**Hand-over after the customer visit: walking toy robot**

The customer sells battery toys for children from 3 years up. He wants a robot warrior that walks by itself with lights and sound. It carries a sword in its right hand and a shield in its left, and has a missile launcher over each shoulder. He expects 100,000 a year.

What he needs:

- **Size:** with the arms down, 300 to 380 mm tall and at most 250 mm wide; at most 700 g with cells.
- **Walking:** at least 45 mm/s on smooth floors with fresh cells. The legs must be seen to move. It must stay upright if it is switched off at any moment.
- **Power:** three AA cells (IEC R6, 14.5 x 50.5 mm), 4.5 V. The cells may be reached only with a tool, and opening must leave no loose fastener. Cells put in backward must do no harm.
- **Rough hands:** a child will hold a leg while it walks, and twist the body. Nothing may break.
- **Posing by hand:** the head turns 25 degrees each way. Each arm swings from 30 degrees back to 90 degrees forward, and each elbow bends 70 degrees. The launchers tip from level to upright. Arms must hold their pose with sword and shield in hand.
- **Missiles:** two, each at least 60 mm long so that a child can't swallow one. Each leaves with no more than 0.08 J.
- **Falls:** it must survive drops from table height, 850 mm, without shedding small parts or leaving sharp edges.
- **Standards:** EN 71-1 and EN 62115.

It is used indoors, on floors and tables. Sword and shield should come out of the hands and go back in without tools.

The mechanism, materials, processes and suppliers are ours to propose.

---

## What the play asks of the structure

At the 700 g limit the robot weighs 6.9 N. If dragging a foot forward takes 0.3 of that, the pushing foot must give about 2 N. The harder cases come from the child: a leg held while the motor runs, a torso twisted by force, and a fall from a table.

## Shuffling, not stepping

A true step lifts one foot. The soles' inner edges lie about 6 mm from the middle, so the weight would have to move further than that sideways at every step. This needs a second driven motion, and switching off in mid-step leaves the toy on one foot. Driven wheels in the feet are simpler, but then the legs stand still.

I let both feet stay on the floor. The legs swing in opposition, each foot runs on two rollers, and the heel roller turns forward only. The foot pushed back locks while the other rolls, and the body advances.

## One crank for legs and waist

Two motors would need sensors to keep the legs in opposition. One motor with two cranks half a turn apart does it by geometry. Each crank pin has a 2.5 mm throw and works in a lever 25 mm above the hip, so a leg swings asin(2.5/25) = 5.7 degrees each way. With 139 mm from hip to ankle, a turn advances the body 4 x 139 x 2.5/25 = 55.6 mm.

The same crank sways the torso. A 14 mm disc, 1.7 mm off centre, runs in a fork 15.8 mm from the middle. After 0.32 mm of play that gives about 5 degrees each way; stops act at 7.

## From 7,000 rpm to 65

The 2 N at each foot becomes 2 x 139/25 = 11 N at its crank pin. Together the two pins load the crank with 2 x 11 x 2.5 = 55 mN m at mid-stroke, or about 35 on average. With the waist and friction I rate the crank at 0.05 N m.

A size 130 motor on 4.5 V should run near 7,000 rpm under load. Four spur stages (8:32, 10:30, 10:30, 12:36) reduce this by 108 to 65 rpm. The motor must give 0.05/108 = 0.46 mN m, or about 0.7 with gear losses. A worm would save stages, but at some 40 % efficiency it asks for about 1.2 mN m and more current.

The gears have module 0.5 and alternate between acetal and nylon, so no gear runs on its own material. The three double gears turn on 2 mm steel pins. The gearbox is a slim column that carries the motor across its top and reaches up through the waist.

## When a small hand holds a leg

The last gear drives the 5 mm hexagon shaft through six ridges with 30 degree flanks. A spring presses them together with about 13 N as they ride over: 13 x tan(30 + 11 degrees) x 5 mm = 0.057 N m. Friction on sleeve and bore adds to this, and I aim at 0.08. At mid-stroke that puts 0.08/0.0025 = 32 N on the pin and 5.8 N on the foot. The ABS lever then sees about 6 MPa below the hip.

If the torso is forced, the fork's long stem bends 3.3 mm at about 20 N, and the waist stops take the rest.

## Level soles and one-way rollers

A foot fixed to its leg would tilt by 5.7 degrees. Over the 57 mm between rollers that lifts one by 5.7 mm, while the sole clears the floor by only 1.2 mm. So a second link runs parallel to the lever, 13 mm behind it, and keeps the sole level. Both are ABS, so warmth lengthens them equally.

The heel roller has a rubber tyre and 12 ratchet teeth. A pawl falls in by its own weight. One tooth is 3.4 mm of roll, so up to 7 mm is lost in each turn of the crank.

## Arms that stay where they are put

A moulded peg pressed in a moulded bore creeps and goes slack. Click stops hold, but only in steps. I use rubber O-rings as friction rings at neck, shoulders and elbows. The 2 mm shoulder cords are squeezed to about 1.6 mm.

An arm of about 40 g at 50 mm and a 12 g weapon at up to 150 mm need 0.04 N m. I estimate 0.08 N m of friction at the shoulder.

## Missiles

The launcher spring has a rate of 0.2 N/mm and expands from 13.4 to 28.4 mm, against a free length of 32 mm. It releases 0.5 x 0.2 x (18.6² - 3.6²) = 33 mJ. The missile is 78 mm long and moulded in polypropylene, which bends instead of breaking. Pressing the upper tail fin lifts the latch.

## Shells for 100,000 a year

At this volume the shells are injection moulded in ABS, mostly with 1.6 mm walls. Limbs, torso, head and pelvis split into halves, so cores can leave and the joints can be laid in before closing. Most outer faces lean one to two degrees for release. Most screw heads sit in wells on backs, soles and inner sides.

Antenna and mouth boom are soft TPU, because a stiff mast would snap or poke. Lenses are amber polystyrene. Hip rods are 3 mm steel, cut from wire; the cell contacts are stamped phosphor bronze.

## Cells, lamps and wires

Low in the pelvis only 8 mm is left behind the gearbox, and higher up there is room for one 14.5 mm cell at most. The three cells lie across the back of the torso, where the gearbox is narrower. The door has a tab and one screw, whose plain neck keeps it in the door.

The board sits above the cells with the slide switch, a resettable fuse and a MOSFET that blocks a set of cells reversed as a whole. Three LEDs light visor, chest and belly; a 28 mm speaker faces back from the pelvis. Six wire pairs plug into the board. Only waist and neck carry wires across a joint, with forks that grip them and a loose loop beyond.

## Building it and opening it again

The gearbox is closed first, then takes the second crank, the fork and the hip rods. Finished legs slide onto the rods, and the pelvis shuts round them. The torso's back goes on with its board, then head and arms are laid in and the front closes. Only then do two screws, driven from outside through the upper arms, squeeze the shoulder rings. Amber discs are cemented over them. So the owner can change cells, but to slacken the rings for a repair inside the torso, the discs must be broken off.

## Check against the note

- **Height:** met with the arms down, 341 mm to the antenna's tip. A sword held up stands higher.
- **Width:** met, 218 mm over the shoulder wings.
- **Mass:** the pieces add up to about 680 g, with three alkaline cells of 23 g each. That leaves only some 20 g, from which the second missile and the board's small components must still come, so 700 g isn't shown yet; to be weighed. If it is over, the shells need thinner walls.
- **Speed:** (55.6 - 6.8) x 65/60 = 53 mm/s by calculation, with full ratchet loss. Slip and motor speed are to be tested. The legs are seen to move: each foot swings 2 x 139 x 2.5/25 = 28 mm.
- **Upright when switched off:** both feet stay down; to be tested with arms forward.
- **Cells:** met for supply, tool access, captive screw and a set that is reversed as a whole. Not met for one reversed cell among three: the other two still leave 3 - 1.5 = 1.5 V the right way round, so the MOSFET lets current through, which charges the reversed cell until it may leak or burst. Before release, insulating ribs must stand at each plus contact, so that only a cell's raised pole can touch it; the contacts' reach has to be worked out anew, and one reversed cell is then to be tested.
- **Held leg, twisted body:** to be tested. Slip torque follows friction and lies close above the running torque. Near the ends of the stroke the crank's leverage grows, so the clutch protects least there. Before release, the forces on lever and crank pin at those ends must be worked out, and the clutch spring matched to them and to the running torque.
- **Head and launchers:** met, 30 degrees each way and 0 to 90.
- **Arms and elbows:** met on the right with its launcher empty, 40 back to 100 forward and 80 bent; past a loaded launcher, to be tested. The left reaches this only with its launcher tipped up and, for the shoulder, the elbow bent, because the shield must pass missile and hip. That is short of the note, so I ask the customer whether it will do; if not, the shield must become narrower or sit further out, by an amount still to be worked out.
- **Holding a pose:** to be tested.
- **Missiles:** met, 78 mm and about 0.033 J. The layout shows the left launcher loaded and the right one fired; the second missile is the same piece.
- **Sword and shield:** both snap in and pull out by hand; the pull is to be tested.
- **Drops, EN 71-1, EN 62115:** to be tested. Polystyrene is brittle; if a lens or shoulder disc splinters, it must be moulded in a tougher clear plastic such as polycarbonate.

The model doesn't have these changes yet: it still lacks the insulating ribs at the plus contacts, and its contacts' reach, its clutch spring and its shield are still the old ones.

design.py (build123d, millimetres) builds the pieces and their assembly, and ends with product, the parts list, where each made piece names the folder of its shop programs. Its other words: bodies: what moves as one, the first standing still; joins: how the copies of a body hold; joints: a tree, each at 0 in the pose drawn; flexible: thin and springy; stops: copies that meet at the end of a range; loops: pins that close a linkage; couples: gears, screws, belts and cables; followers: pushed along until they touch; rolls: how it runs on the floor; springs: their two ends; cables: drawn only; order: each copy with the way it comes from, and how far; show: about six seconds of the product at work; along: threaded on before the wire is fixed; pushed: stays until it is moved on; in_place: wound, tied or threaded where it sits; yearly: how many are made in a year; spec: the ratings, loads, sizes and flows of such a product; turn: leaves its place by turning; drives: what moves each axis; tools: tool points with their payload. Part 1 of 4:

FILE: design.py
"""Walking toy robot with sword, shield and two shoulder launchers. It faces -y; its left hand is at +x."""

import math
from bisect import bisect
from collections import namedtuple
from functools import cache
from itertools import accumulate

from build123d import *


def flipped(outline, side=-1):
    return [(side * p[0], *p[1:]) for p in outline]


def whole(half):
    """A symmetric outline from its half at +u."""
    return half + [p for p in flipped(half[::-1]) if p[0]]


# ---- Mouldings and screws
WALL = 1.6
DRAFT = 1  # degrees, on ribs and pads
LEAN = 0.02  # draft of armour faces, as a slope
PLAY = 0.2  # running fits
TIGHT = 0.04  # press fits in plastics, on ground core pins that hold 0.01; the pieces are also trapped endwise
CEMENT = 0.06  # play of cemented fits
BARB = 0.5  # snap catches
WIRE_D, WIRE_PINCH = 1, 0.1  # 28 AWG, stranded
PEG_D, PEG_GRIP = 4, 3
NEST = 0.8  # a boss stands this far into its well, which locates the halves
Screw = namedtuple("Screw", "d length head high pilot floor")
BODY_SCREW = Screw(2.6, 8, 4.9, 2.16, 2.0, 2.2)
SMALL_SCREW = Screw(2.2, 6.5, 4.2, 1.83, 1.7, 1.2)
LONG_SCREW = BODY_SCREW._replace(length=12)
CAPTIVE_SCREW, CAPTIVE_NECK = BODY_SCREW._replace(length=10, floor=1.2), (1.9, 4.5)  # the door's, and its plain neck
TIP_SCREW = Screw(1.7, 5, 3.2, 1.41, 1.3, 1.5)
X, Y, Z = Vector(1, 0, 0), Vector(0, 1, 0), Vector(0, 0, 1)
FRONT, SIDE, PLAN = Plane.XZ, Plane.YZ, Plane.XY  # outlines in (x, z) rising to -y, in (y, z) rising to +x, in (x, y) rising to +z
ALONG_Y = Plane((0, 0, 0), x_dir=Z, z_dir=Y)
HANGING = Plane((0, 0, 0), x_dir=-Z, z_dir=X)  # limbs are lofted downward and parted across x
SIDES = (1, -1)  # left, right

# ---- Torso; it shares the robot's frame, as do pelvis, head and gearbox
WAIST_Z, SHOULDER_Z, NECK_Z, TORSO_TOP = 197, 251, 279.5, 286
CHEST_HALF, CHEST_Y = 46, -41.5
BACK_Y = 38
WAIST_D, WAIST_FLANGE, WAIST_SWING = 44, 49, 7
WAIST_KEY = [(1.6, 21), (1.1, 24.4)]  # flank of the stop keys
NECK_Y, NECK_D, STEM_D, SHOULDER_D = 4.5, 29, 24, 14
SLOPE = Plane((0, -40, 258), x_dir=X, z_dir=(0, -0.59, 0.81))  # the sloping top of the chest
LENS = whole([(21, 1.5, 3), (27, 7.5, 3), (30, 36, 3), (16.5, 36, 2.5), (10, 17.5, 2.5)])
LENS_HIGH, LENS_LAMP = 3.4, (0, 10)
LENS_WINDOW = whole([(19, 260.6), (23.5, 264), (26.5, 276), (19, 276), (11.5, 265.8)])
BELLY_WINDOW = whole([(8, 201.5, 1), (10.5, 205, 1), (10.5, 220, 1)])
BELLY_LENS = [((0, -37.3, 220), (0, -1, -0.1)), ((0, -36, 208), (0, -1, -0.55)), ((7, -37.3, 220), (0.8, -1, -0.1)), ((0, -20, 210), (0, 1, 0))]
BELLY_LAMP = (0, -31, 212)
BADGE_Z, BADGE_R = 240, 9.5
LOUVRES, LOUVRE_PITCH = 14, 2.8
TORSO_SCREWS = [(s * x, y, z) for x, y, z in ((31.8, -10, 266), (35.5, -17, 230)) for s in SIDES]
FORK_X, FORK_T, FORK_Z = 15.8, 2.4, 237  # waist fork
FORK_BAR, FORK_ARM, FORK_SHOULDERS, FORK_ENDS = 11, 6, (-30, 13), (-37, 19.2)  # depth of its crossbar and arms, and where they end
FORK_STEM, FORK_WAIST_Z = (2.4, 4.5), 201  # half width of its sprung stem, below and above
FORK_PEG_Y, FORK_PEG_D = 8.6, 3  # the pegs under its crossbar
LAUNCHER_LUG = (11.4, 14.6, 6)  # inner and outer radius, and length
CAP_X, CAP_T, CAP_FLANK, CAP_TAPER = 41.9, 3, 7, 10  # shoulder cap and the flanks of its lug
SHOULDER_RANGE, ELBOW_RANGE, LAUNCHER_RANGE = (-40, 100), (0, 80), (0, 90)
NECK_STOP_HALF, NECK_LAND_X = 1.2, 7
CELL_D, CELL_L, CELL_PITCH = 14.3, 50.3, 14.7  # IEC R6 (AA)
BAY_HALF, BAY_Z, BAY_FLOOR = 28.4, 232, 21.2
BAY_HIGH = 3 * CELL_PITCH + 0.4
CELL_Y = BAY_FLOOR + CELL_D / 2
DOOR_Y = BACK_Y - WALL
DOOR_SCREW = (0, DOOR_Y - 1.8, 204.8)
DOOR = whole([(4.5, 200.6, 2), (4.5, 208.3), (BAY_HALF + 1.1, 208.3, 1.5), (BAY_HALF + 1.1, 255.7, 1.5)])
BOARD_Y, BOARD_Z, BOARD_T, BOARD_SIZE, BOARD_HOLES = 27.6, 265.4, 1.2, (54, 17), 23.5
BOARD_CORNER, BOARD_HOLE_D, SWITCH_HOLE_D = 1, 2.4, 1.6
LAMP_D = 3  # LED, 3 mm
SOCKET, SOCKET_POCKET, SOCKET_PITCH, SOCKET_OFFSET, SOCKET_HOLE_D, PLUGGED = (5.9, 4.5, 6), (4.8, 3.4, 5), 2, 0.55, 0.75, 8  # JST PH, 2 ways
SOCKETS_X, SOCKETS_Z = {name: 8 * k - 20 for k, name in enumerate(("motor", "speaker", "battery", "visor", "belly", "chest"))}, -5.8  # on the board's front

# ---- Head
HEAD_TOP = 340
HELMET = [(0, 288.5), (15, 289), (21.6, 295, 5), (22.4, 334, 21), (0, 334.6)]
NECK_SEAT_Z, NECK_CORD, NECK_SQUEEZE = 276, 1.5, 0.15  # friction ring
NECK_GRIP = (0, -6, 284)  # of the wires
NECK = [(0, 273.1), (16.4, 274.2), (16.4, NECK_SEAT_Z - 0.25), (STEM_D / 2, NECK_SEAT_Z + 0.05), (STEM_D / 2, NECK_Z), (NECK_D / 2, NECK_Z + 0.2), (NECK_D / 2 + 0.5, 294), (0, 294)]
BROW = [((0, -25, 320), (0.35, -1, 0)), ((0, -25, 323), (0.35, -1, 0.95)), ((6.5, -20, 320), (1, -0.05, 0)), ((0, -22, 314.6), (0.65, -0.05, -1)), ((0, -12, 333), (0, -0.1, 1)), ((0, -6, 320), (0, 1, 0))]
VISOR = whole([(0, 314), (6.8, 318.2), (7.2, 319.5), (17.6, 319.5), (17.6, 309.5), (8.5, 305.6), (6.5, 307.4)])
VISOR_LAMP = (0, -15.8, 311)
EAR_Z, EAR_X, BOOM_Z = 305, 25, 297
HEAD_SCREWS = [(0, 0, 326), (0, -4, 296)]
NECK_SWING = 30
MAST_X, MAST_BALL = -27.2, 5.4
BOOM_D, BOOM_KEY = 2.8, 1.3
# ---- Pelvis
HIP_Z, LINK_Y, ROD_D, ROD_L = 163, 13, 3, 86
LEG_X, HUB_HALF = 31, 7.4
PELVIS_BACK = 29
PELVIS_SCREWS = [(23.5, -8, 175), (-23.5, -8, 175), (0, -8, 151.5)]
SPEAKER_Z, SPEAKER_Y = 179, PELVIS_BACK - WALL - 0.8

# ---- Arms; each piece has its origin on its joint's axis, hangs along -z and has its outer side at +x
ARM_X, ELBOW_DROP, FIST_DROP = 71, 47, 42
BARREL = [(0, -13.8), (18.8, -13.8, 6), (19.3, 0), (18.6, 13.6, 5), (0, 13.6)]
BICEP = [(0, -8), (12.5, -8), (12.5, -17), (15.6, -21, 5), (15.4, -30.5, 9), (11.5, -35.5), (0, -36)]
BICEP_RINGS = (-23.5, -26.3, -29.1)
TONGUE_R, TONGUE_HALF, TONGUE_NECK, ELBOW_R, ELBOW_HALF = 8.4, 8.2, 5.5, 10.6, 11.6
AXLE_END = CAP_X - ARM_X  # the shoulder axle ends inside the torso
SPIGOT, SPIGOT_L = (7, 9.4), 7  # the cap's, in the axle
AXLE_SCREW = (AXLE_END + SPIGOT_L + 0.1, 0, 0)
RING_GAP, RING_SEAT = 1.6, 1.15  # the friction rings' 2 mm cord is squeezed by a fifth
SHOULDER_RING_D = 13.5  # stretched on the axle, it stays where it is put
DISC_D, DISC_PEGS = 27, (-8, 8)
DISC = [(0, 0), (DISC_D / 2, 0), (DISC_D / 2 - 0.1, 2, 1), (9, 4.4, 8), (0, 5.2)]
WING_PEGS = (-6.5, 6.5)
FOREARM = [(2, -9.8, 9.8, -10.9, 10.9, 3), (13, -12.5, 13, -12.6, 12.6, 2.6), (22, -12, 12.5, -12, 12, 2.5), (29, -9.5, 9.5, -9.5, 9.5, 2.3), (34, -7.5, 7.5, -7.5, 7.5, 2.2)]
FINGER_W, FINGER_R = 5.6, 9.4
BARREL_SCREW, BICEP_SCREW, ELBOW_SCREW, FOREARM_SCREW = (0, 0, 9.5), (0, 0, -27), (4.3, 0, 0), (0, 0, -27)
WING_FOOT, GUARD_RIM, SHIELD_BACK = -6, 2.5, 1
GUARD = [(-6, -11, 11, -15.4, 15.4, 3), (2, -14.6, 14.6, -16.6, 16.6, 3), (12, -16, 16, -17, 17, 2.9), (22, -15, 15, -16.2, 16.2, 2.7), (32, -12, 12, -13, 13, 2.4)]
GUARD_PEGS, GUARD_PEG_Z = (-3.5, 3.5), -19
SPIKE_Z = -10
SWORD_L, BLADE_HALF, HILT_HALF = 134, 6.6, 6.2
SWORD_SCREW, SWORD_TIP_SCREW = (1.8, 7, 26), (NEST, 0, 113)
HILT = [(-15, 12.5, 1), (-17.5, 35, 1), (-9, 32.5), (-8.2, 44, 1), (8.2, 44, 1), (9, 38), (15, 43.5, 2), (22, 38, 2), (23.5, 24, 2), (14, 20), (8.5, 11.7), (-5, 11.7), (-7, 16)]
GRIP, GRIP_CATCH = (7, 9), 5.6  # the sword's grip, and how far past the fist's middle it catches
SHIELD_KEY, SHIELD_CATCH, SHIELD_BARB = (7, 11), 13, 0.65  # the shield's peg, how deep in the fist it catches, and by how much
SHIELD_SEAT, SHIELD_TONGUE, SHIELD_SLIT = 0.6, 4, 3.5  # the peg's shoulder, the width of its catch, and where the slits beside it start
SHIELD = whole([(0, 41), (6, 34.5), (21, 32, 1), (24.6, 3, 2), (19.5, -38.5, 1), (12.5, -45.5, 1), (4.5, -45.5), (3, -43)])
SHIELD_R, SHIELD_STAND = 55, 8  # its curve, and its distance from the fist
SHIELD_SPIKES, SPIKE_PITCH, TOP_SPIKE, SHIELD_PEG_Z = 4, 15, 16.5, -6
# ---- Launchers; origin on the shoulder axis, muzzle toward -y
LAUNCHER_X, PLATE_HALF, BORE_Z = 51.7, 5.2, 46
BORE = Plane((0, 0, BORE_Z), x_dir=X, z_dir=Y)
PLATE = whole([(12, -19, 2), (24, -8, 2), (24, 10, 2), (11, 31, 2)])
TUBE_SEAMS = [p for r, y in ((10.2, 2), (10, 12)) for p in ((r, y - 0.5), (r - 0.3, y), (r, y + 0.5))]
TUBE = [(0, -30), (6.6, -29.8), (11, -21.5), (11, -11), (10.4, -10.5), *TUBE_SEAMS, (9.8, 23), (10.5, 23.5), (10.3, 27), (8.8, 29), (7.9, 64.3, 1), (0, 64.6)]
LAUNCHER_SCREWS = [(-1.8, y, z) for y, z in ((-14.5, 12.5), (14.5, 12.5), (0, 24), (60.9, BORE_Z))]
MISSILE_L, MISSILE_NOSE, MISSILE_D, TAIL_D, CATCH_D = 78, -58, 7.4, 5.4, 3
CATCH_Y, STROKE, OVERTRAVEL = 15, 15, 0.6
PLUNGER_L, SPRING_SEAT = 17.6, 51
TRIGGER_AT, TRIGGER_SPRING_Y = (0, 27, BORE_Z + 6.2), 54.6

# ---- Legs; x = 0 is the leg's seam, +x its outer side, and z is the height with the leg straight
ANKLE_Z, LEG_TOP = 24, 157.5
LEG = [(0, -17, 21, -16.5, 12.5, 2.7), (10, -18.4, 23, -17.7, 15.5, 2.7), (24, -19, 24, -18.5, 17.5, 2.7), (40, -16, 22.5, -16.5, 16, 2.7), (54, -13.5, 22.5, -15, 15, 2.8), (75, -14, 28, -16, 16, 2.9), (98, -14, 29, -16, 16, 3), (119, -12, 24, -14, 14, 3)]
THIGH = Plane((0, 0, LEG_TOP), x_dir=-Z, z_dir=X)
KNEE_DISCS = {1: [(7, 105, 16, 19.5), (7, 119.6, 9.5, 18.8), (18.5, 93, 10, 17.5)], -1: [(12, 112, 11, 18.6), (16, 99, 8, 17.4)]}  # y, z, diameter, height
POD = [((19.8, 0, 137), (1, 0, 0)), ((19, -6, 137), (0.5, -1, 0)), ((19, 13, 137), (0.5, 1, 0)), ((19, 0, 147), (0.8, 0, 1)), ((19, 0, 126), (0.8, 0, -1)), ((9, 0, 137), (-1, 0, 0))]
LEVER_T, LEVER_FORK_HALF, LINK_W, LINK_GUIDE_Z, EYE_CHAMFER = 3, 11.5, 6.6, 146, 0.5
LEG_SCREWS = [(-LEVER_T / 2, 0, z) for z in (151, 92, 52)]
SHIN = [(38.5, 21.6, -24), (55, 21, -23.8), (80, 19.4, -21.6), (98, 18.8, -21), (121, 19.6, -24.5)]  # height, half width, front
SHIN_BACK, SHIN_BOW = 37, 8
SHIN_PEGS, SHIN_STEMS = (64, 90), (10.6, 6.2)
SHIN_RIBS = ((43, 14.75), (53, 15.75))  # their height, and the leg's half width there
BADGE = whole([(6.5, -26, 1), (13.5, -2, 1), (6.5, 23, 1)])
BADGE_AT = Plane((0, -26, 61), x_dir=X, z_dir=(0, -1, 0.06))
FOOT = [(-18.5, -43, 13), (1, -52, 28), (21.5, -43, 13), (28.5, -19), (33.5, -14.5), (34, 26, 3), (23, 41.5, 3), (-24, 41.5, 10), (-25, -17, 60)]
SOLE_Z, SOLE_T, FOOT_Z = 1, 1.8, 3.8
DECK = Plane((0, 0, 22), x_dir=X, z_dir=(0, -0.025, 1))  # the top of the boot, under the instep
INSTEP = [(-45, -11, 8.5, 9, 20.2, 2.8), (-34, -18.5, 16, 4, 27.2, 2.8), (-19, -23, 20.5, 0, 32, 2.9), (0, -24, 21.2, 0, 33.5, 3.2), (24, -23.5, 20.8, 0, 33, 3.3), (37.5, -18, 15.5, 9, 22.3, 3)]
ROLLER_D, ROLLER_Z, ROLLERS_Y, AXLE_D, PIN_L = 13, 6.3, (-32, 25), 2, 20
TYRE_X, TYRE_T, TYRE_W, RATCHET_X, RATCHET_TEETH, RATCHET_R = -6.5, 1.6, 9, 3.5, 12, 5.2
PAWL_AT, PAWL_X, PAWL_BACK, PAWL_RANGE = (34.5, 13.5), 4.8, (-6, 1), (-16, 5)
PIN_PINCH, GRIP_REACH = 0.06, 1  # the cradles grip their pins; the foot's reach so far under the ankle pins' middle
SOLE_SCREWS = [(0, -18, 10.5), (17.5, 26, 7), (-17.5, 26, 7)]

# ---- Bought motor, speaker and switch
DC_MOTOR_D = 20.1  # can diameter
DC_MOTOR_FLATS = [15.1]  # thickness over the can's flats; none if it is round
DC_MOTOR_BODY = 25  # length of the can and its end cap
DC_MOTOR_CAP = 5  # length of the end cap
DC_MOTOR_TABS = 3  # length of the terminals behind it
DC_MOTOR_SHAFT = 2  # shaft diameter, round
DC_MOTOR_SHAFT_L = 9  # shaft's end from the front
DC_MOTOR_BOSS = 6.1  # boss round the shaft, diameter
DC_MOTOR_BOSS_H = 1.6  # boss height
DC_MOTOR_SCREWS = []  # threads in the front from the middle, along x; none if it is clamped
DC_MOTOR_THREAD = 0  # their thread
DC_MOTOR_VENTS = []  # cooling windows in the can, height; none if closed
SPEAKER_D = 28  # outside diameter
SPEAKER_H = 5  # depth over all
SPEAKER_RIM = 2  # width of the gasket on the rim
SPEAKER_RIM_H = 0.6  # gasket thickness
SPEAKER_TRAY = 2.6  # basket depth, rim to floor
SPEAKER_FLOOR = 22  # diameter of the basket's floor
SPEAKER_CUP = 13.5  # magnet cup diameter
SPEAKER_VENT = 2.2  # vents in the floor
SLIDE_SWITCH_L = 12.7  # body length along the travel
SLIDE_SWITCH_W = 6.9  # body width
SLIDE_SWITCH_H = 8  # body height, along the lever
SLIDE_SWITCH_TURN = 0  # 0: lever up from the board, 90: lever level with the board
SLIDE_SWITCH_MID = 4.0  # height of the body's middle above the board
SLIDE_SWITCH_LEVER = 4  # how far the lever stands out
SLIDE_SWITCH_LEVER_X = 4  # lever size along the travel
SLIDE_SWITCH_LEVER_Y = 3  # lever size across
SLIDE_SWITCH_TRAVEL = 4  # travel from one position to the next
SLIDE_SWITCH_WAYS = 2  # positions
SLIDE_SWITCH_PINS = [[-4.7, 0], [0, 0], [4.7, 0]]  # pins' places on the board, x and y
SLIDE_SWITCH_PEGS = []  # x of the frame's solder legs, if it has them
SLIDE_SWITCH_PIN = 1.2  # pin width

# ---- Drive, all
MODULE, SHIFT, BACKLASH, FACE, GEAR_GAP = 0.5, 0.35, 0.05, 3, 0.5
STAGES = [(12, 36), (10, 30), (10, 30), (8, 32)]  # pinion and wheel, from the crank up to the motor
CRANK_Z, THROW, CRANK_PIN = 188, 2.5, 5
ECCENTRIC, ECCENTRIC_D = 1.7, 14  # the crank's disc, which swings the waist
SHAFT_Z = list(accumulate(((a + b) * MODULE / 2 for a, b in STAGES), initial=CRANK_Z))
STAGE_X = [-4.1, *(0.2 + k * (FACE + GEAR_GAP) for k in range(3))]  # the output gear has room to ride up on the clutch
HEX, CRANKSHAFT_L, CRANK_GRIP = 5, 54, 5
CRANK_HUB_D, CRANK_HUB_X, CRANK_FACE_X, CRANK_PIN_END = 10.5, 10.8, LEG_X - LEVER_T / 2 - 2 * PLAY, LEG_X + 2.5
CASE_HALF, CASE_SEAM = 13, 3.5
CRANK_DISC_X = CASE_HALF + 0.3
CASE = [(-12, 158.5, 3), (19, 158.5, 3), (19, 176, 2), (12, 180), (12, 249, 6), (-12, 249, 6)]
CASE_SCREWS = [(CASE_SEAM, y, z) for y, z in ((-4.5, 172.5), (11, 171), (0, 242))]
GEAR_PIN_D, GEAR_PIN_L, ROD_CHAMFER = 2, 24, 0.4
MOTOR_X = 2
MOTOR_AT = Plane((MOTOR_X, 0, SHAFT_Z[-1]), x_dir=Y, z_dir=X)
CLUTCH_D, CLUTCH_T, CLUTCH_TEETH, CLUTCH_LIFT, CLUTCH_FLANK = 14, 2, 6, 0.7, 30
OUTPUT_BORE, SLEEVE_D, SLEEVE_END, PINION_L = 5.9, 7.8, 4, 3.6
CASE_GRIPS = {"motor": (-16, 0, 245), "speaker": (CASE_SEAM - WIRE_D - 0.8, 13.8, 205)}  # of the wires
CONTACT_T, CONTACT_W, CONTACT_BEND, CONTACT_WEB, CONTACT_SLANT, CONTACT_FINGER = 0.3, 8, 0.9, 0.3, 4.5, 8.8
CONTACT_FREE = 6  # degrees that a finger stands out further without a cell: it still presses on the shortest, 49.2 mm
CONTACT_TOP, CONTACT_SLIT, CONTACT_TAB, CONTACT_TAB_END, CONTACT_BARB = 36.2, 3, 4, 16, 0.3
SPRINGS = {  # outside diameter, wire, active coils, free and fitted length
    "clutch": (8, 0.7, 3, 12.6, CRANK_HUB_X - SLEEVE_END),
    "loaded": (6, 0.45, 12, 32, SPRING_SEAT - MISSILE_NOSE - MISSILE_L - PLUNGER_L),
    "fired": (6, 0.45, 12, 32, SPRING_SEAT - MISSILE_NOSE - MISSILE_L - PLUNGER_L + STROKE),
    "trigger": (3.4, 0.35, 7, 11.5, 9.1),
}

# ---- The pose, in degrees
CRANK_POSE, NECK_POSE = 30, -12
SHOULDER_POSE, ELBOW_POSE, LAUNCHER_POSE = {1: 63, -1: -9}, {1: 33, -1: 74}, {1: 6, -1: 0}

TRIGGER_SWING = 7.2


# ---- Sketches and features


def contour(outline):
    """A closed wire through corners (u, v) or (u, v, radius)."""
    corners, turns = [Vector(*p[:2]) for p in outline], []
    for k, p in enumerate(corners):
        r = outline[k][2] if len(outline[k]) > 2 else 0
        a, b = (corners[k - 1] - p).normalized(), (corners[(k + 1) % len(corners)] - p).normalized()
        half = math.radians(a.get_angle(b)) / 2
        turns.append((p + a * r / math.tan(half), p + (a + b).normalized() * (r / math.sin(half) - r), p + b * r / math.tan(half)) if r else (p,))
    edges = []
    for turn, following in zip(turns, turns[1:] + turns[:1]):
        edges += [Edge.make_three_point_arc(*turn)] if len(turn) > 1 else []
        edges.append(Edge.make_line(turn[-1], following[0]))
    return Wire(edges)


def shrunk(outline, by, axis=False):
    """The outline moved inward; with axis, an edge on u = 0 stays."""
    corners = [Vector(*p[:2]) for p in outline]
    edges = list(zip(corners, corners[1:] + corners[:1]))
    hand = math.copysign(1, sum(a.cross(b).Z for a, b in edges))
    lines = [(Z.cross(b - a).normalized() * hand, 0 if axis and a.X == b.X == 0 else by) for a, b in edges]
    moved = []
    for k, p in enumerate(corners):
        (m, s), (n, t) = lines[k - 1], lines[k]
        turn = m.cross(n).Z
        u, v = (p.X + (s * n.Y - t * m.Y) / turn, p.Y + (t * m.X - s * n.X) / turn) if abs(turn) > 1e-6 else tuple(p + n * t)[:2]
        radius = outline[k][2] if len(outline[k]) > 2 else 0
        moved.append((round(u, 9), round(v, 9), radius and max(radius - by * math.copysign(1, turn * hand), 0.2)))
    return moved


def oblong(u0, u1, v0, v1, radius=0):
    return [(u0, v0, radius), (u1, v0, radius), (u1, v1, radius), (u0, v1, radius)]


def ring_of(count, radius, start=0.0, centre=(0, 0)):
    return [(centre[0] + radius * math.cos(a := math.radians(start + 360 * k / count)), centre[1] + radius * math.sin(a)) for k in range(count)]


def pad(plane, outline, start, end, draft=0.0):
    """The outline extruded from start to end above the plane, narrowing by the draft."""
    first = plane.offset(start) * contour(outline)
    if not draft:
        return Solid.extrude(Face(first), plane.z_dir * (end - start))
    return Solid.make_loft([first, plane.offset(end) * contour(shrunk(outline, abs(end - start) * math.tan(math.radians(draft))))], ruled=True)


def spun(plane, profile, inset=0.0, seam=37):
    """The profile (radius, height) revolved about the plane's normal."""
    section = Plane(plane.origin, x_dir=plane.x_dir, z_dir=-plane.y_dir) * Face(contour(shrunk(profile, inset, axis=True) if inset else profile))
    axis = Axis(plane.origin, plane.z_dir)
    return Solid.revolve(section.rotate(axis, seam), 360, axis)


def rod(at, way, length, d, end_d=None):
    plane = Plane(at, z_dir=way)
    plane = Plane(at, x_dir=plane.x_dir * 0.8 + plane.y_dir * 0.6, z_dir=way)
    return Solid.make_cylinder(d / 2, length, plane) if end_d in (None, d) else Solid.make_cone(d / 2, end_d / 2, length, plane)


def post(at, way, length, d):
    """A rod that widens by half a degree a side."""
    return rod(at, way, length, d, d + length / 55)


def bore(at, way, length, d):
    """A cored hole that narrows to d by half a degree a side."""
    return rod(at, way, length, d + length / 52, d)


def stud(at, way, d, high):
    """A rivet head or blunt spike, rooted 1 mm under its foot."""
    tip = min(d / 5, 0.8)
    return spun(Plane(at, z_dir=way), [(0, -1), (d / 2, -1), (d / 2 - 0.05, 0), (tip + (d / 5 if high < d / 2 else 0), high, tip), (0, high)])


def hull(faces, inset=0.0, edge=0.0, mirrors="x"):
    """Armour: the convex body behind faces (point, outward normal), mirrored, with edges rounded. A face marked "open" gets no wall."""
    radius = edge - inset if edge - inset > 0.3 else 0
    planes = {}
    for point, normal, *is_open in faces:
        for sx in SIDES[: 1 + ("x" in mirrors and bool(normal[0]))]:
            for sy in SIDES[: 1 + ("y" in mirrors and bool(normal[1]))]:
                way = Vector(sx * normal[0], sy * normal[1], normal[2]).normalized()
                planes[len(planes)] = Plane(Vector(sx * point[0], sy * point[1], point[2]) - way * (-3 if is_open and inset > 0 else inset + radius), z_dir=way)
    body = Solid.make_box(200, 200, 500, Plane((-100, -100, -100)))
    for plane in planes.values():
        body = body.split(plane, keep=Keep.BOTTOM)
    return body.offset_3d([], radius, kind=Kind.ARC) if radius else body


def within(shapes, body):
    """What lies inside the body of each of the shapes."""
    return [solid for shape in shapes for solid in (shape & body or Compound()).solids()]


def part_at(way, level=0.0):
    """Keeps the half that lies toward way."""
    split(bisect_by=Plane(way * level, z_dir=way), keep=Keep.TOP)


def cut(*shapes):
    add(list(shapes), mode=Mode.SUBTRACT)


def counterbores(places, way, screw):
    return [post(Vector(at) + way * screw.floor, way, 60, screw.head + 0.5) for at in places]


def screw_wells(places, way, screw, body, nest=NEST):
    """Tubes from the outer wall to the joint at each place, in which the screw heads sit."""
    add(within([post(Vector(at) - way * nest, way, 70, screw.head + 3) for at in places], body))
    cut(*counterbores(places, way, screw))
    cut(*[rod(Vector(at) - way, way, screw.floor + 2, screw.d + 0.3) for at in places])
    if nest:
        cut(*[rod(at, -way, 2, 2.1 * screw.d + PLAY) for at in places])


def pilot_hole(at, way, depth, screw):
    return rod(Vector(at) - way, way, depth + 1, screw.pilot + 0.1, screw.pilot + 0.1 - (depth + 1) / 52)


def screw_bosses(places, way, screw, body):
    """Bosses from the joint at each place to the outer wall, cored for tapping screws."""
    add(within([post(at, way, 70, 2.1 * screw.d) for at in places], body))
    for at in places:
        depth = max((p - Vector(at)).dot(way) for p, _ in body.find_intersection_points(Axis(at, way)))
        cut(pilot_hole(at, way, min(depth - 0.3, 10 * screw.pilot), screw))


def peg(at, way, length, d=PEG_D):
    """A peg whose shoulder bears at the place, on a stem that runs back by length."""
    grip = [(d / 2, 0), (d / 2, PEG_GRIP - 0.4), (d / 2 - 0.4, PEG_GRIP)]
    return spun(Plane(at, z_dir=way), [(0, -length), (d / 2 + 0.6 + length / 100, -length), (d / 2 + 0.6, 0), *grip, (0, PEG_GRIP)])


def peg_core(at, way, length, d=PEG_D):
    return bore(Vector(at) + way * (PEG_GRIP + 0.1), -way, length + PEG_GRIP, d - 2.3)


def wire_grip(at, along, mouth, reach):
    """A fork that pinches a pair of wires at the place, and its slot."""
    plane = Plane(at, x_dir=along, z_dir=mouth)
    half = (WIRE_D - WIRE_PINCH) / 2
    slot = whole([(half, -WIRE_D - 0.1), (half, WIRE_D), (half + 0.5, WIRE_D + 0.9)])
    return pad(plane, oblong(-0.9, 0.9, -2, 2), -reach, WIRE_D + 0.8, DRAFT), pad(Plane(at, x_dir=along.cross(mouth) * -1, z_dir=along), slot, -1.2, 1.2)


def section(x, y0, y1, z0, z1, n, mid, slope, side):
    """The outline across X at x: y0 to y1 wide at height mid, z0 to z1 high; n is 2 for an ellipse, 3 for a full one. Both halves lean in by slope."""
    y, half, edges = (y0 + y1) / 2, (y1 - y0) / 2, []
    for high in (z1 - mid, z0 - mid):
        lean = min(slope * abs(high), 0.6 * half)
        turns = [k * math.pi / 200 for k in range(201)]
        rise = [abs(math.sin(t)) ** (2 / n) if 0 < k < 200 else 0 for k, t in enumerate(turns)]
        fine = [(x, y + (half - lean * r) * math.copysign(abs(math.cos(t)) ** (2 / n), math.cos(t)), mid + high * r) for t, r in zip(turns, rise)]
        run = [0, *accumulate(math.dist(a, b) for a, b in zip(fine, fine[1:]))]
        spots = [(bisect(run, s := run[-1] * k / 12) - 1, s) for k in range(1, 12)]
        points = [fine[0], *(Vector(fine[i]) + (Vector(fine[i + 1]) - Vector(fine[i])) * ((s - run[i]) / (run[i + 1] - run[i])) for i, s in spots), fine[-1]]
        ways = [Vector(0, -lean, way * high).normalized() * (run[-1] / 12) for way in SIDES]
        edges.append(Edge.make_spline(points, ways, parameters=list(range(13)), scale=False))
    return Wire([edges[side < 0], Edge.make_line((x, y0, mid), (x, y1, mid))] if side else edges)


def even(rows, count=16):
    """Rows at even steps, on curves that pass through the given ones and never overshoot them."""
    steps = [b[0] - a[0] for a, b in zip(rows, rows[1:])]
    rates = [[(v - u) / h for u, v in zip(a, b)] for a, b, h in zip(rows, rows[1:], steps)]
    slopes = [rates[0], *([2 * p * q / (p + q) if p * q > 0 else 0 for p, q in zip(a, b)] for a, b in zip(rates, rates[1:])), rates[-1]]
    out = []
    for i in range(count):
        s, k = i * sum(steps) / (count - 1), 0
        while k < len(steps) - 1 and s > steps[k]:
            s, k = s - steps[k], k + 1
        t, h = s / steps[k], steps[k]
        out.append([(1 + 2 * t) * (1 - t) ** 2 * a + t * (1 - t) ** 2 * h * p + t * t * (3 - 2 * t) * b + t * t * (t - 1) * h * q for a, b, p, q in zip(rows[k], rows[k + 1], slopes[k], slopes[k + 1])])
    return out


def limb(rows, at, inset=0.0, side=0, mid=0.0, past=0.3):
    """A smooth body along the plane's x through rows (x, y0, y1, z0, z1, n), parted at mid. With an inset it runs past both ends and the parting."""
    rows = even(rows)
    near = [(rows[max(k - 1, 0)], rows[min(k + 1, len(rows) - 1)]) for k in range(len(rows))]
    rows = [[r[0], *(r[i] + inset * math.hypot(1, (b[i] - a[i]) / (b[0] - a[0])) * (1 if i % 2 else -1) for i in range(1, 5)), r[5]] for r, (a, b) in zip(rows, near)]
    if inset > 0:
        rows[0][0], rows[-1][0], mid = rows[0][0] - past, rows[-1][0] + past, mid - side
    return Solid.make_loft([at * section(*r, mid, 0.03, side) for r in rows])


def other_hand(part, plane=SIDE):
    with BuildPart() as twin:
        add(part.mirror(plane))
    return twin.part


# ---- Torso


def lamp_socket(at, way, length):
    """A tube in which a 3 mm LED is cemented, its mouth at the place."""
    add(post(at, way, length, LAMP_D + 2.2))
    cut(bore(at, way, 4.3, LAMP_D + CEMENT / 2))


@cache
def torso_body(side, inset=0.0):
    lean = side * LEAN
    chest = [((CHEST_HALF, 0, 250), (1, lean, 0)), ((CHEST_HALF, 0, 233), (1, lean, -0.35)), ((CHEST_HALF, 0, 276), (1, lean, 0.6))]
    chest += [((0, 0, 222), (0, 2 * lean, -1)), ((0, 0, TORSO_TOP), (0, lean, 1)), ((0, -20 * side, 250), (0, -side, 0))]
    belly = [((31, 0, 198), (1, lean, -0.33)), ((0, 0, WAIST_Z + PLAY), (0, lean, -1)), ((0, 0, 236), (0, lean, 1)), ((0, -19 * side, 210), (0, -side, 0))]
    with BuildPart() as body:
        if side < 0:
            chest += [((0, CHEST_Y, 240), (0, -1, 0)), ((17, CHEST_Y, 240), (0.24, -1, 0)), ((42, -35.5, 240), (1, -0.45, 0)), ((17, CHEST_Y, 228), (0.24, -1, -0.7))]
            chest += [(tuple(SLOPE.origin), tuple(SLOPE.z_dir)), ((39.5, -35, 261.6), (1, -0.41, 0.59))]
            belly += [((0, -30, 198), (0, -1, -0.25)), ((13, -30, 198), (0.45, -1, -0.3)), ((31, -17, 198), (1, -0.6, -0.4))]
            plate = [((0, CHEST_Y - 1.5, 240), (0, -1, 0)), ((14, CHEST_Y - 1.5, 240), (1, -1, 0)), ((18, -38, 240), (1, -0.1, 0)), ((0, CHEST_Y - 1.5, 254), (0, -1, 1))]
            plate += [((0, CHEST_Y - 1.5, 226), (0, -1, -0.8)), ((0, -38, 221.5), (0, -0.1, -1)), ((0, -38, 257.5), (0, -0.1, 1)), ((0, -25, 240), (0, 1, 0))]
            add(hull(plate, inset))
        else:  # the back
            chest += [((0, BACK_Y, 240), (0, 1, 0)), ((CHEST_HALF, 28, 240), (1, 0.7, 0)), ((0, BACK_Y, 279), (0, 0.45, 1)), ((CHEST_HALF, 20, 270), (1, 0.7, 0.7))]
            belly += [((0, BACK_Y, 210), (0, 1, 0)), ((31, 33, 198), (1, 0.7, -0.33))]
        add([hull(chest, inset, 1.2), hull(belly, inset, 1.2)])
        cut(hull([((0, 0, NECK_Z), (0, -lean, -1)), ((16.5, 0, NECK_Z), (1, -lean, -0.5)), ((0, 0, 300), (0, 0, 1))], -inset))  # the neck's saddle
        if side < 0:
            add(spun(PLAN.shift_origin((0, NECK_Y, 0)), [(0, 262), (19.5, 262), (17.5, NECK_Z - 0.7), (0, NECK_Z - 0.1)], inset))  # collar
    return body.part


def torso_seats(side):
    """Bores for waist, neck and shoulders, the notch whose flanks stop the waist, and lead-ins for the inner shoulder rings.."""
    (u0, v0), (u1, v1) = WAIST_KEY
    flank = [tuple(Vector(u0 + (u1 - u0) * k, v0 + (v1 - v0) * k).rotate(Axis.Z, -WAIST_SWING))[:2] for k in (-0.5, 1.2)]
    seats = [rod((0, 0, 190), Z, 12, WAIST_D + 2 * PLAY), rod((0, NECK_Y, 277), Z, 10, STEM_D + 2 * PLAY), pad(PLAN, [(u, v * side) for u, v in whole(flank)], WAIST_Z - 1, WAIST_Z + 3)]
    wall, r = CHEST_HALF - WALL, (SHOULDER_D + PLAY) / 2
    for s in SIDES:
        seats.append(spun(Plane((0, 0, SHOULDER_Z), x_dir=Y, z_dir=X * s), [(0, wall - 1), (r + 1.3, wall - 1), (r, wall + 0.3), (r, 50), (0, 50)]))
        seats.append(pad(PLAN, flipped([(wall - 0.4, -side), (wall + 1, -side), (wall - 0.4, 2.5 * side)], s), SHOULDER_Z - 9.5, SHOULDER_Z + 9.5))
    return seats


def neck_lands(side):
    """Only these two ramps of each half press on the neck's ring, so the head turns with about 0.1 N m.."""
    y, z = math.sqrt(((STEM_D + NECK_CORD) / 2) ** 2 - NECK_LAND_X**2), NECK_SEAT_Z + NECK_CORD * (1 - NECK_SQUEEZE)
    ramp = [(NECK_Y + side * (y + u), z + v) for u, v in ((-1.6, 0.7), (-0.2, 0), (25, -25 * LEAN), (25, 1.2), (-1.6, 1.2))]
    return within([pad(SIDE, ramp, s * (NECK_LAND_X - 0.8), s * (NECK_LAND_X + 0.8)) for s in SIDES], torso_body(side, WALL / 2))


def fork_socket(side, end):
    """Holds an arm of the waist fork."""
    mouth = FORK_SHOULDERS[side > 0] + 0.05 * side
    seat = oblong(FORK_X - FORK_T / 2 - 0.1, FORK_X + FORK_T / 2 + 0.1, FORK_Z - FORK_ARM / 2 - 0.1, FORK_Z + FORK_ARM / 2 + 0.1)
    return pad(FRONT, shrunk(seat, -1.4), -mouth, -end, -0.6).cut(pad(FRONT, seat, -mouth, -end, 0.55), pad(FRONT, shrunk(seat, -0.5), -mouth, -mouth - side, 30))


def shoulder_stops(side):
    """Boxes on the side walls, met by the flank of the shoulder cap's lug at each end of the arm's swing.."""
    slant = Vector(0, 1).rotate(Axis.Z, -SHOULDER_RANGE[0] - CAP_TAPER)
    flank = [Z.cross(slant) * CAP_FLANK + slant * along for along in (8.5, 19)] if side < 0 else [Vector(11, -CAP_FLANK - 9.5), Vector(11, -CAP_FLANK)]
    face = [(p.X, SHOULDER_Z + p.Y) for p in flank]
    (near, low), (_, high) = face
    box = lambda s: pad(FRONT, flipped(oblong(CAP_X - CAP_T + 0.2, CHEST_HALF + 1, low, high), s), -near, -45 * side, -0.55)
    hollow = lambda s: pad(FRONT, flipped(oblong(CAP_X - 0.8, CHEST_HALF + 2, low + 1.5, high - 1.5), s), -near, -46 * side, 0.55)
    behind = pad(SIDE, [*face, (face[1][0], high + 1), (45 * side, high + 1), (45 * side, low - 1), (near, low - 1)] if side < 0 else oblong(near, 45, low - 1, high + 1), -50, 50)
    return within(within([box(s).cut(hollow(s)) for s in SIDES], behind), torso_body(side, WALL / 2))


@cache
def torso_front_skin():
    with BuildPart() as skin:
        add(torso_body(-1))
        part_at(-Y)
        add(pad(FRONT, ring_of(6, BADGE_R, 90, (0, BADGE_Z)), -CHEST_Y + 1.4, -CHEST_Y + 4.1, 70))  # six-sided badge
        add([stud((x, CHEST_Y - 1.5, z), -Y, 1.5, 0.5) for x, z in ring_of(18, BADGE_R + 2.3, 90, (0, BADGE_Z))])
        for s in SIDES:
            cheek = Plane((s * 29.5, CHEST_Y + 3, 0), x_dir=(1, s * 0.24, 0), z_dir=(s * 0.24, -1, 0))
            add([pad(cheek, oblong(-10.5, 10.5, 229.5, 245), -0.5, 1, 20), pad(cheek, oblong(-10.5, 10.5, 248.5, 256), -0.5, 0.9, 20)])  # breast panels
            add([pad(cheek, oblong(-8.8, 8.8, z, z + 4), 0.8, 1.6, 20) for z in (231.8, 238.6)])  # stripes
            add([stud(cheek.from_local_coords((u, 252.2, 0.9)), -Y, 5, 1.7) for u in (-4.5, 3.5)])
            louvres = []
            for k in range(LOUVRES):
                foot = SLOPE.from_local_coords((28.6 + k * 0.3, 3.5 + k * LOUVRE_PITCH))
                step = [(foot.Y, foot.Z - 0.4), (foot.Y, foot.Z + 1.1), (foot.Y + 2.2, foot.Z + 1.2)]
                louvres.append(pad(SIDE, step, s * foot.X, s * 37.6))
            add(louvres)
            flank = Plane((s * 13, -30, 198), x_dir=(1, s * 0.45, 0), z_dir=(s * 0.45, -1, -0.3))
            add(pad(flank, flipped([(1, 3), (14, 3), (17, 13), (7, 21), (1, 21)], s), -0.5, 0.6, 35))  # belly panels
            add([stud(flank.from_local_coords((s * u, v, 0.6)), -Y, d, d / 3) for u, v, d in ((8, 9, 4), (3.5, 18, 1.6), (7, 18, 1.6), (10, 15.6, 1.6), (13, 13, 1.6), (3.5, 13, 1.6), (3.5, 6, 1.6))])
        ribs = [SLOPE.from_local_coords((0, v)) for v in (20, 23, 26)]
        add([pad(SIDE, [(p.Y, p.Z - 0.4), (p.Y, p.Z + 1), (p.Y + 2.1, p.Z + 1.1)], -7, 7) for p in ribs])
        add(pad(SIDE, [(CHEST_Y - 0.9, 254.3), (CHEST_Y - 0.9, 255.7), (CHEST_Y + 0.5, 255.8)], -6, 6))  # bar under the lens
    return skin.part


def make_torso_front():
    inner = torso_body(-1, WALL / 2)
    with BuildPart() as front:
        add(torso_front_skin())
        cut(torso_body(-1, WALL))
        screw_bosses(TORSO_SCREWS, -Y, BODY_SCREW, inner)
        add(within([fork_socket(-1, -43)], inner))
        add([*shoulder_stops(-1), *neck_lands(-1)])
        cut(*torso_seats(-1), pad(FRONT, LENS_WINDOW, 10, 45, 0.6), pad(FRONT, BELLY_WINDOW, 25, 45))
    return front.part


def bay(grow=0.0):
    return pad(FRONT, oblong(-BAY_HALF - grow, BAY_HALF + grow, BAY_Z - BAY_HIGH / 2 - grow, BAY_Z + BAY_HIGH / 2 + grow, 0.5 + grow), grow - BAY_FLOOR, -BACK_Y - 1, -0.6)


def cell_z(k):
    return BAY_Z + (k - 1) * CELL_PITCH


@cache
def torso_back_skin():
    with BuildPart() as skin:
        add(torso_body(1))
        part_at(Y)
        add([pad(FRONT, flipped(oblong(CHEST_HALF - 1, CHEST_HALF + 2.2, SHOULDER_Z - LAUNCHER_LUG[1], SHOULDER_Z - LAUNCHER_LUG[0]), s), 0, -LAUNCHER_LUG[2], 0.6) for s in SIDES])  # launcher stops
        cut(bay(), pad(FRONT, shrunk(DOOR, -PLAY), -DOOR_Y, -BACK_Y - 1))
        add([pad(FRONT, oblong(-20, 20, z - 0.9, z + 0.9), 0.5 - BAY_FLOOR, -BAY_FLOOR - 3, DRAFT) for z in (cell_z(0.5), cell_z(1.5))])  # ribs between the cells
        cut(rod(DOOR_SCREW, Y, 3, BODY_SCREW.head + 3), pilot_hole(DOOR_SCREW, -Y, 9.4, CAPTIVE_SCREW))
    return skin.part


def make_torso_back():
    """The back with its battery bay."""
    inner = torso_body(1, WALL / 2)
    door_boss = [pad(FRONT, [(-2.6, 202.2, 2.5), (2.6, 202.2, 2.5), (2.6, 208.6), (-2.6, 208.6)], 10.6 - DOOR_SCREW[1], -BACK_Y, -0.6), pad(FRONT, oblong(-5.2, 5.2, 198.6, 208.6), 1.4 - DOOR_SCREW[1], -BACK_Y, -0.6)]
    with BuildPart() as back:
        add(torso_back_skin())
        room = torso_body(1, WALL).cut(bay(WALL), pad(FRONT, shrunk(DOOR, -WALL), 1.4 - DOOR_Y, -BACK_Y - 1), *door_boss)
        cut(room)
        (x0, _, z0), _, (x1, _, z1), _ = TORSO_SCREWS
        stays = [(oblong(x0 - 0.5, x0 + 0.5, z0, TORSO_TOP), BACK_Y), (oblong(BAY_HALF + 0.8, x1, z1 - 0.6, z1 + 0.6), DOOR_Y - 0.5)]  # they tie the long screw wells to the roof and the bay
        add(within([pad(FRONT, flipped(stay, s), 0, -depth, -0.55) for stay, depth in stays for s in SIDES], inner))
        screw_wells(TORSO_SCREWS, Y, BODY_SCREW, inner)
        screw_bosses([(s * BOARD_HOLES, BOARD_Y, BOARD_Z) for s in SIDES], Y, SMALL_SCREW, inner)
        add([fork_socket(1, BAY_FLOOR - 1), *shoulder_stops(1), *neck_lands(1)])
        add(within([pad(FRONT, oblong(-NECK_STOP_HALF, NECK_STOP_HALF, NECK_Z - 5.2, NECK_Z), -NECK_Y - STEM_D / 2 - 2.5, -40, -0.5)], inner))  # neck stop
        cut(*torso_seats(1), pad(PLAN, oblong(-STEM_D / 2 - PLAY - 0.1, STEM_D / 2 + PLAY + 0.1, -1, NECK_Y + 1.5), 277, 284))
        cut(pad(FRONT, oblong(-4.5, 4.5, BOARD_Z - 2, BOARD_Z + 2, 0.5), -30, -45))  # switch lever
        cut(pad(FRONT, oblong(-5.2, 5.2, BAY_Z + BAY_HIGH / 2 - 1, 258.5), WALL - BAY_FLOOR + 1, -DOOR_Y - 0.1))  # the door's tab goes under the wall here
        cut(*[pad(FRONT, flipped(oblong(BAY_HALF - 1.1, BAY_HALF + 0.01, z - 2.05, z + 2.05), s), -15, -BAY_FLOOR - 0.1) for s, z in contact_places()])
    return back.part


def contact_places():
    """Side and height of the two end contacts and the two bridges."""
    return [(1, cell_z(2)), (-1, cell_z(0)), (1, cell_z(0.5)), (-1, cell_z(1.5))]


def door_well():
    return rod(Vector(DOOR_SCREW) + Y * CAPTIVE_SCREW.floor, Y, 3, CAPTIVE_SCREW.head + 0.5)


def make_battery_door():
    with BuildPart() as door:
        add(pad(FRONT, DOOR, -DOOR_Y, -BACK_Y))
        add(pad(SIDE, [(DOOR_Y + 0.5, 253.4), (DOOR_Y + 0.5, 255.6), (DOOR_Y, 255.6), (DOOR_Y, 257.8), (DOOR_Y - 1.3, 257.8), (DOOR_Y - 1.3, 253.4)], -5, 5))  # tab
        add([pad(FRONT, oblong(-12, 12, z, z + 1.2), 0.5 - BACK_Y, -BACK_Y - 0.6) for z in (214, 217, 220)])  # finger ribs
        add([pad(FRONT, oblong(x - 0.5, x + 0.5, cell_z(0) - 3, cell_z(2) + 2), -DOOR_Y - 0.1, -CELL_Y - CELL_D / 2 - PLAY) for x in (-14, 14)])  # they keep the cells down
        add(rod(DOOR_SCREW, Y, 2.4, BODY_SCREW.head + 2.7))
        cut(door_well(), rod(DOOR_SCREW, Y, 2, CAPTIVE_NECK[0] + PLAY))  # the screw taps its way through once; from then on its neck turns freely here, and it stays with the door
    return door.part


@cache
def chest_lens_skin():
    with BuildPart() as skin:
        add(pad(PLAN, LENS, 0, LENS_HIGH, 8))
        fillet(skin.faces().sort_by(Axis.Z)[-1].edges(), 1.4)
    return skin.part


def make_chest_lens():
    with BuildPart() as lens:
        add(chest_lens_skin())
        lattice = [pad(PLAN.rotated((0, 0, 45 * s)), oblong(u - 0.45, u + 0.45, -60, 60), LENS_HIGH - 1.75, LENS_HIGH) for s in SIDES for u in range(-48, 49, 4)]  # it scatters the light
        cut(pad(PLAN, shrunk(LENS, 1.7), -0.1, LENS_HIGH - 1.4, 8).cut(*lattice))
        lamp_socket((*LENS_LAMP, -2.2), Z, LENS_HIGH + 1.2)
    return lens.part


def belly_lens_body(inset=0.0):
    return (hull(BELLY_LENS, inset) & pad(FRONT, shrunk(BELLY_WINDOW, inset), 22, 45, 0.7)).solid()


@cache
def belly_lens_skin():
    with BuildPart() as skin:
        add(belly_lens_body())
        add(within([pad(FRONT, oblong(-3.5, 3.5, *z), 31, 40, DRAFT) for z in ((210, 218), (203.5, 207))], hull(BELLY_LENS, -0.5)))  # raised panels
        add(hull([((0, -30, 198), (0, -1, -0.25)), ((12.2, -30, 198), (1, -LEAN, 0)), ((0, -30, 202), (0, -LEAN, -1)), ((0, -30, 219), (0, -LEAN, 1)), ((0, -20, 210), (0, 1, 0))], 0).moved(Pos(0, WALL * math.hypot(1, 0.25), 0)))  # flange
        part_at(-Y, 24)
    return skin.part


def make_belly_lens():
    with BuildPart() as lens:
        add(belly_lens_skin())
        cut(belly_lens_body(1.3), hull([((0, -27, 198), (0, -1, -0.25)), ((0, 0, 210), (0, 1, 0))]))
        lamp_socket(BELLY_LAMP, -Y, 4.8)
    return lens.part

# ---- Head


@cache
def helmet_body(side, inset=0.0):
    lean = side * 0.03
    crest = [((8, 0, 330), (1, lean, 0.28)), ((0, 0, HEAD_TOP), (0, lean, 1)), ((0, 0, 320), (0, 0, -1)), ((0, -8 * side, 330), (0, -side, 0))]
    crest += [((0, -10.5, HEAD_TOP), (0, -1, 0.5))] if side < 0 else [((0, 9, HEAD_TOP), (0, 1, 0.45))]
    with BuildPart() as body:
        add([spun(PLAN, HELMET, inset, 90 * -side), hull(crest, inset, 0.8)])
        add(rod((0, 0, 270), Z, 24, STEM_D - 2 * inset) if inset else spun(PLAN, NECK, seam=90 * -side))
        if inset:
            add(spun(PLAN, [(0, NECK_Z - 3), (NECK_D / 2, NECK_Z + 0.6), (NECK_D / 2 + 0.5, 297), (0, 297)], inset, 90 * -side))
        rim, root = (6.3, 6.8) if inset else (7.4, 9)
        add(spun(SIDE.shift_origin((0, 0, EAR_Z)), [(0, -EAR_X - 0.3), (rim, -EAR_X + 0.3), (root, -19), (root, 19), (rim, EAR_X - 0.3), (0, EAR_X + 0.3)], inset, 0 if side < 0 else 180))  # ears
        if side < 0:
            mouth = [((0, -24.5, 297), (0, -1, 0)), ((7, -21, 297), (1, -0.05, 0)), ((5.4, -24.5, 297), (1, -1, 0)), ((0, -24.5, 304.5), (0, -1, 1)), ((0, -21, 306.8), (0, -0.05, 1)), ((0, -21, 288), (0, -0.05, -1)), ((0, -8, 297), (0, 1, 0))]
            add([hull(BROW, inset), hull(mouth, inset)])
    return body.part


@cache
def helmet_skin(side):
    with BuildPart() as skin:
        add(helmet_body(side))
        cheek = [(14.5, 291.5), (14.5, 300.5), (19.5, 307), (27, 307), (27, 291.5)]
        add(within([pad(FRONT, flipped(cheek, s), 3 * side, -25 * side, 1) for s in SIDES], spun(PLAN, HELMET, -2, 90 * -side)))  # cheek guards
        add(spun(SIDE.shift_origin((0, 0, EAR_Z)), [(0, 24), (5, 24), (4.4, EAR_X + 1.2), (0, EAR_X + 1.7)]))  # left ear cap
        if side < 0:
            add(within([pad(FRONT, whole([(9.8, 324), (8, 332.5)]), 5, 25, 1)], spun(PLAN, HELMET, -1.5, 90)))  # the brow's wings
            add([pad(SIDE, [(y + 0.5, z - 0.2), (y - 0.6, z + 1), (y + 1.3, z + 1.05)], -4, 4) for y, z in ((-13.8 + 0.65 * k, 333.2 + 1.3 * k) for k in range(5))])  # crest louvres
            add(hull([((0, -27, 296.5), (0, -1, -0.3)), ((0, -27, 296.5), (0, -0.6, 1)), ((3.2, -26, 294), (1, -0.2, 0)), ((0, -24, 289), (0, -0.1, -1)), ((0, -24, 294), (0, 1, 0))]))  # chin vent
            studs = (oblong(9.8, 11.6, 296, 302.5, 0.8), oblong(12.5, 15, 324.8, 326.2, 0.6))  # on cheeks and temples
            add(within([pad(FRONT, flipped(outline, s), 6, 25) for outline in studs for s in SIDES], spun(PLAN, HELMET, -0.5, 90)))
            add(within([pad(FRONT, whole([(0, 319.5), (3, 324)]), 21, 27)], hull(BROW, -0.4)))  # triangle on the brow
        else:  # the torso's stop runs in this notch of the neck's flange
            flank = [tuple(Vector(NECK_STOP_HALF, y).rotate(Axis.Z, -NECK_SWING))[:2] for y in (11, 20)]
            cut(pad(PLAN, whole(flank), 273, 277.6).cut(rod((0, 0, 270), Z, 10, STEM_D + 4.4)))
        part_at(Y * side)
    return skin.part


def ear_slots():
    """Seats for the antenna and the boom, in the seam."""
    return [pad(SIDE, oblong(-1.55, 1.55, EAR_Z - 2.05, EAR_Z + 2.05), -20, -30), pad(SIDE, ring_of(4, BOOM_KEY + 0.06, 0, (0, BOOM_Z)), -18, -23), rod((-21.4, 0, BOOM_Z), -X, 8, BOOM_D + PLAY)]


def make_helmet_front():
    with BuildPart() as front:
        add(helmet_skin(-1))
        cut(helmet_body(-1, WALL))
        screw_bosses(HEAD_SCREWS, -Y, BODY_SCREW, helmet_body(-1, WALL / 2))
        fork, slot = wire_grip(NECK_GRIP, Z, Y, 7)
        add(fork.cut(slot))
        cut(pad(FRONT, VISOR, 5, 30), *ear_slots())
    return front.part


def make_helmet_back():
    with BuildPart() as back:
        add(helmet_skin(1))
        cut(helmet_body(1, WALL))
        screw_wells(HEAD_SCREWS, Y, BODY_SCREW, helmet_body(1, WALL / 2))
        cut(*ear_slots())
    return back.part


@cache
def visor_skin():
    with BuildPart() as skin:
        add(within([pad(FRONT, shrunk(VISOR, 0.03), 8, 25, 0.7)], spun(PLAN, HELMET, 0.4, 90)))
        add(within([pad(FRONT, oblong(-18.4, 18.4, 309.8, 317), 4, 30, 0.6)], spun(PLAN, HELMET, WALL, 90)))  # flange
        part_at(-Y, 10)
    return skin.part


def make_visor():
    with BuildPart() as visor:
        add(visor_skin())
        ribs = [pad(PLAN, oblong(-15, 15, -25, -10), z, z + 0.7).cut(spun(PLAN, HELMET, WALL + 1.5, 90)) for z in (310.2 + 1.5 * k for k in range(5))]  # they spread the light
        cut(spun(PLAN, HELMET, WALL + 1.1, 90).cut(*ribs))
        lamp_socket(VISOR_LAMP, -Y, 4.6)
    return visor.part


def make_antenna():
    with BuildPart() as antenna:
        ear = SIDE.shift_origin((0, 0, EAR_Z))
        add(spun(ear, [(0, -EAR_X - 0.35), (5.6, -EAR_X - 0.6), (5.6, -28.2), (3, -29.2), (0, -29.5)]))  # hub
        add(rod((MAST_X, 0, EAR_Z + 3), Z, HEAD_TOP - EAR_Z - 6, 3.6, 2.4))
        with Locations((MAST_X, 0, HEAD_TOP - 2)):
            Sphere(MAST_BALL / 2)
        add(pad(SIDE, oblong(-1.5, 1.5, EAR_Z - 2, EAR_Z + 2), -23, -26))  # key
        add(pad(SIDE, oblong(-2.6, 2.6, EAR_Z - 3, EAR_Z + 3), -22, -23.3))  # flange behind the ear
    return antenna.part


def make_boom():
    with BuildPart() as boom:
        with BuildLine() as path:
            FilletPolyline((-21.5, 0), (-27, 0), (-27, -16), radius=3)
            RadiusArc((-27, -16), (-11, -32), -16)
            Line((-11, -32), (-3, -32))
        with BuildSketch(Plane(path.line @ 0, x_dir=Z, z_dir=path.line % 0)):
            Circle(BOOM_D / 2)
        sweep()
        add([pad(SIDE, ring_of(4, BOOM_KEY), -18.5, -22.5), rod((-17.7, 0, 0), -X, 1.2, 4.6)])  # key and flange in the helmet's seam
        add(spun(SIDE.shift_origin((0, -32, 0)), [(0, -4), (2.1, -4, 1.2), (2.1, 2.5, 1.9), (0, 2.5)]))  # microphone
    return boom.part


# ---- Pelvis


@cache
def pelvis_body(side, inset=0.0):
    lean = side * LEAN
    depth = PELVIS_BACK if side > 0 else 29.5
    skirt = [((45.5, 0, 160), (1, lean, 0.12)), ((41.6, 0, 188), (1, lean, 1.1)), ((0, 0, WAIST_Z), (0, lean, 1)), ((0, -26 * side, 170), (0, -side, 0))]
    skirt += [((45.5, 0, 158.5), (0.3, lean, -1), "open")]
    skirt += [((0, depth * side, 170), (0, side, 0)), ((43, 19.5 if side > 0 else -14, 170), (1, side, 0.14))]
    skirt += [((17, -depth, 170), (0.25, -1, 0.03)), ((0, -depth, 192), (0.1, -1, 0.8))] if side < 0 else []
    crotch = [((9.5, 0, 172), (1, lean, -0.08)), ((0, 0, 143), (0, lean, -1)), ((0, 0, 193), (0, lean, 1)), ((0, -12 * side, 170), (0, -side, 0))]
    if side < 0:
        crotch += [((0, -35.5, 174), (0, -1, 0.06)), ((0, -35.5, 174), (0, -1, -0.2)), ((6, -35.5, 174), (1, -0.8, 0)), ((0, -34.5, 189), (0, -1, 1))]
    else:
        crotch += [((0, PELVIS_BACK - 2, 170), (0, 1, 0))]
    with BuildPart() as body:
        add(hull(skirt, inset))
        if inset > 0:  # the gusset between the legs keeps its walls
            cut(hull([((9.6, 0, 150), (1, -lean, 0)), ((0, 0, 150), (0, -lean, 1))]))
        add(hull(crotch, inset))
        if inset > 0:
            add(rod((0, 0, 185), Z, 20, WAIST_D - 2 * inset))
        elif not inset:
            add(spun(PLAN, [(0, 195.5), (WAIST_D / 2, 195.5), (WAIST_D / 2, 199.45), (WAIST_FLANGE / 2, 199.55), (WAIST_FLANGE / 2, 201), (0, 202.2)], seam=-90 * side))  # waist journal
            add(pad(PLAN, [(u, v * side) for u, v in whole(WAIST_KEY)], WAIST_Z - 1, WAIST_Z + 3))  # stop key
    return body.part


@cache
def pelvis_skin(side):
    with BuildPart() as skin:
        add(pelvis_body(side))
        if side < 0:
            tasset = [(10.5, 150.5), (14, 150.5), (33, 166), (36, 177), (31, 175), (27, 166.5), (13.5, 158)]
            pouch = [(10.5, 170), (15, 172), (21.5, 181), (21.5, 191), (10.5, 191)]
            vents = ([(16.5, 154.5), (21.8, 158.8), (21.8, 161.5), (16.5, 158.2)], [(23.6, 160.3), (29.5, 165.1), (29.5, 166.3), (23.6, 162.6)])
            plates = [pad(FRONT, flipped(o, s), 20, 36, 2).cut(*[pad(FRONT, flipped(vent, s), 19, 37) for vent in vents]) for s in SIDES for o in (tasset, pouch)]
            add(within(plates, pelvis_body(side, -1.2)))
            add([stud((s * 13.8, -30.7, 155), -Y, 2, 0.7) for s in SIDES])
            add(within([pad(FRONT, flipped(oblong(12, 20, z, z + 1.3), s), 20, 36) for s in SIDES for z in (181.5, 184.3, 187.1)], pelvis_body(side, -1.8)))
            add(within([pad(FRONT, oblong(-5, 5, 176, 182), 30, 40), pad(FRONT, whole([(1.6, 148), (2.8, 171)]), 26, 40)], pelvis_body(side, -1.1)))  # buckle and keel
        hip = [(37, 162), (48, 162), (48, 186), (37, 186)]
        add(within([pad(FRONT, flipped(hip, s), 2 * side, -30 * side, 1) for s in SIDES], pelvis_body(side, -0.7)))  # hip plates
        part_at(Y * side)
    return skin.part


def hip_ribs(side):
    """Ribs that seat the hip rods, keep the legs on them and the cranks on their shaft, and pads that bear on the gearbox."""
    x = LEG_X + HUB_HALF + PLAY
    ribs = [pad(FRONT, flipped(oblong(x + 0.2, x + 1.6, HIP_Z - 2.8, 172), s), 0, -32 * side, -0.5) for s in SIDES]
    ribs += [pad(FRONT, flipped(oblong(10, 11.2, 159, 165), s), -side * (19.05 if side > 0 else 12.05), -32 * side, -0.5) for s in SIDES]
    ribs += [pad(FRONT, flipped(oblong(CRANK_PIN_END + 0.5, CRANK_PIN_END + 1.7, CRANK_Z - 5, WAIST_Z), s), 0, -32 * side, -0.5) for s in SIDES]
    add(within(ribs, pelvis_body(side, WALL / 2)))
    cut(pad(SIDE, oblong(-ROD_D / 2 - 0.05, LINK_Y + ROD_D / 2 + 0.05, HIP_Z - ROD_D / 2 - 0.05, HIP_Z + ROD_D / 2 + 0.05, ROD_D / 2), -x - 3, x + 3))


def make_pelvis_front():
    with BuildPart() as front:
        add(pelvis_skin(-1))
        cut(pelvis_body(-1, WALL))
        screw_bosses(PELVIS_SCREWS, -Y, BODY_SCREW, pelvis_body(-1, WALL / 2))
        hip_ribs(-1)
    return front.part
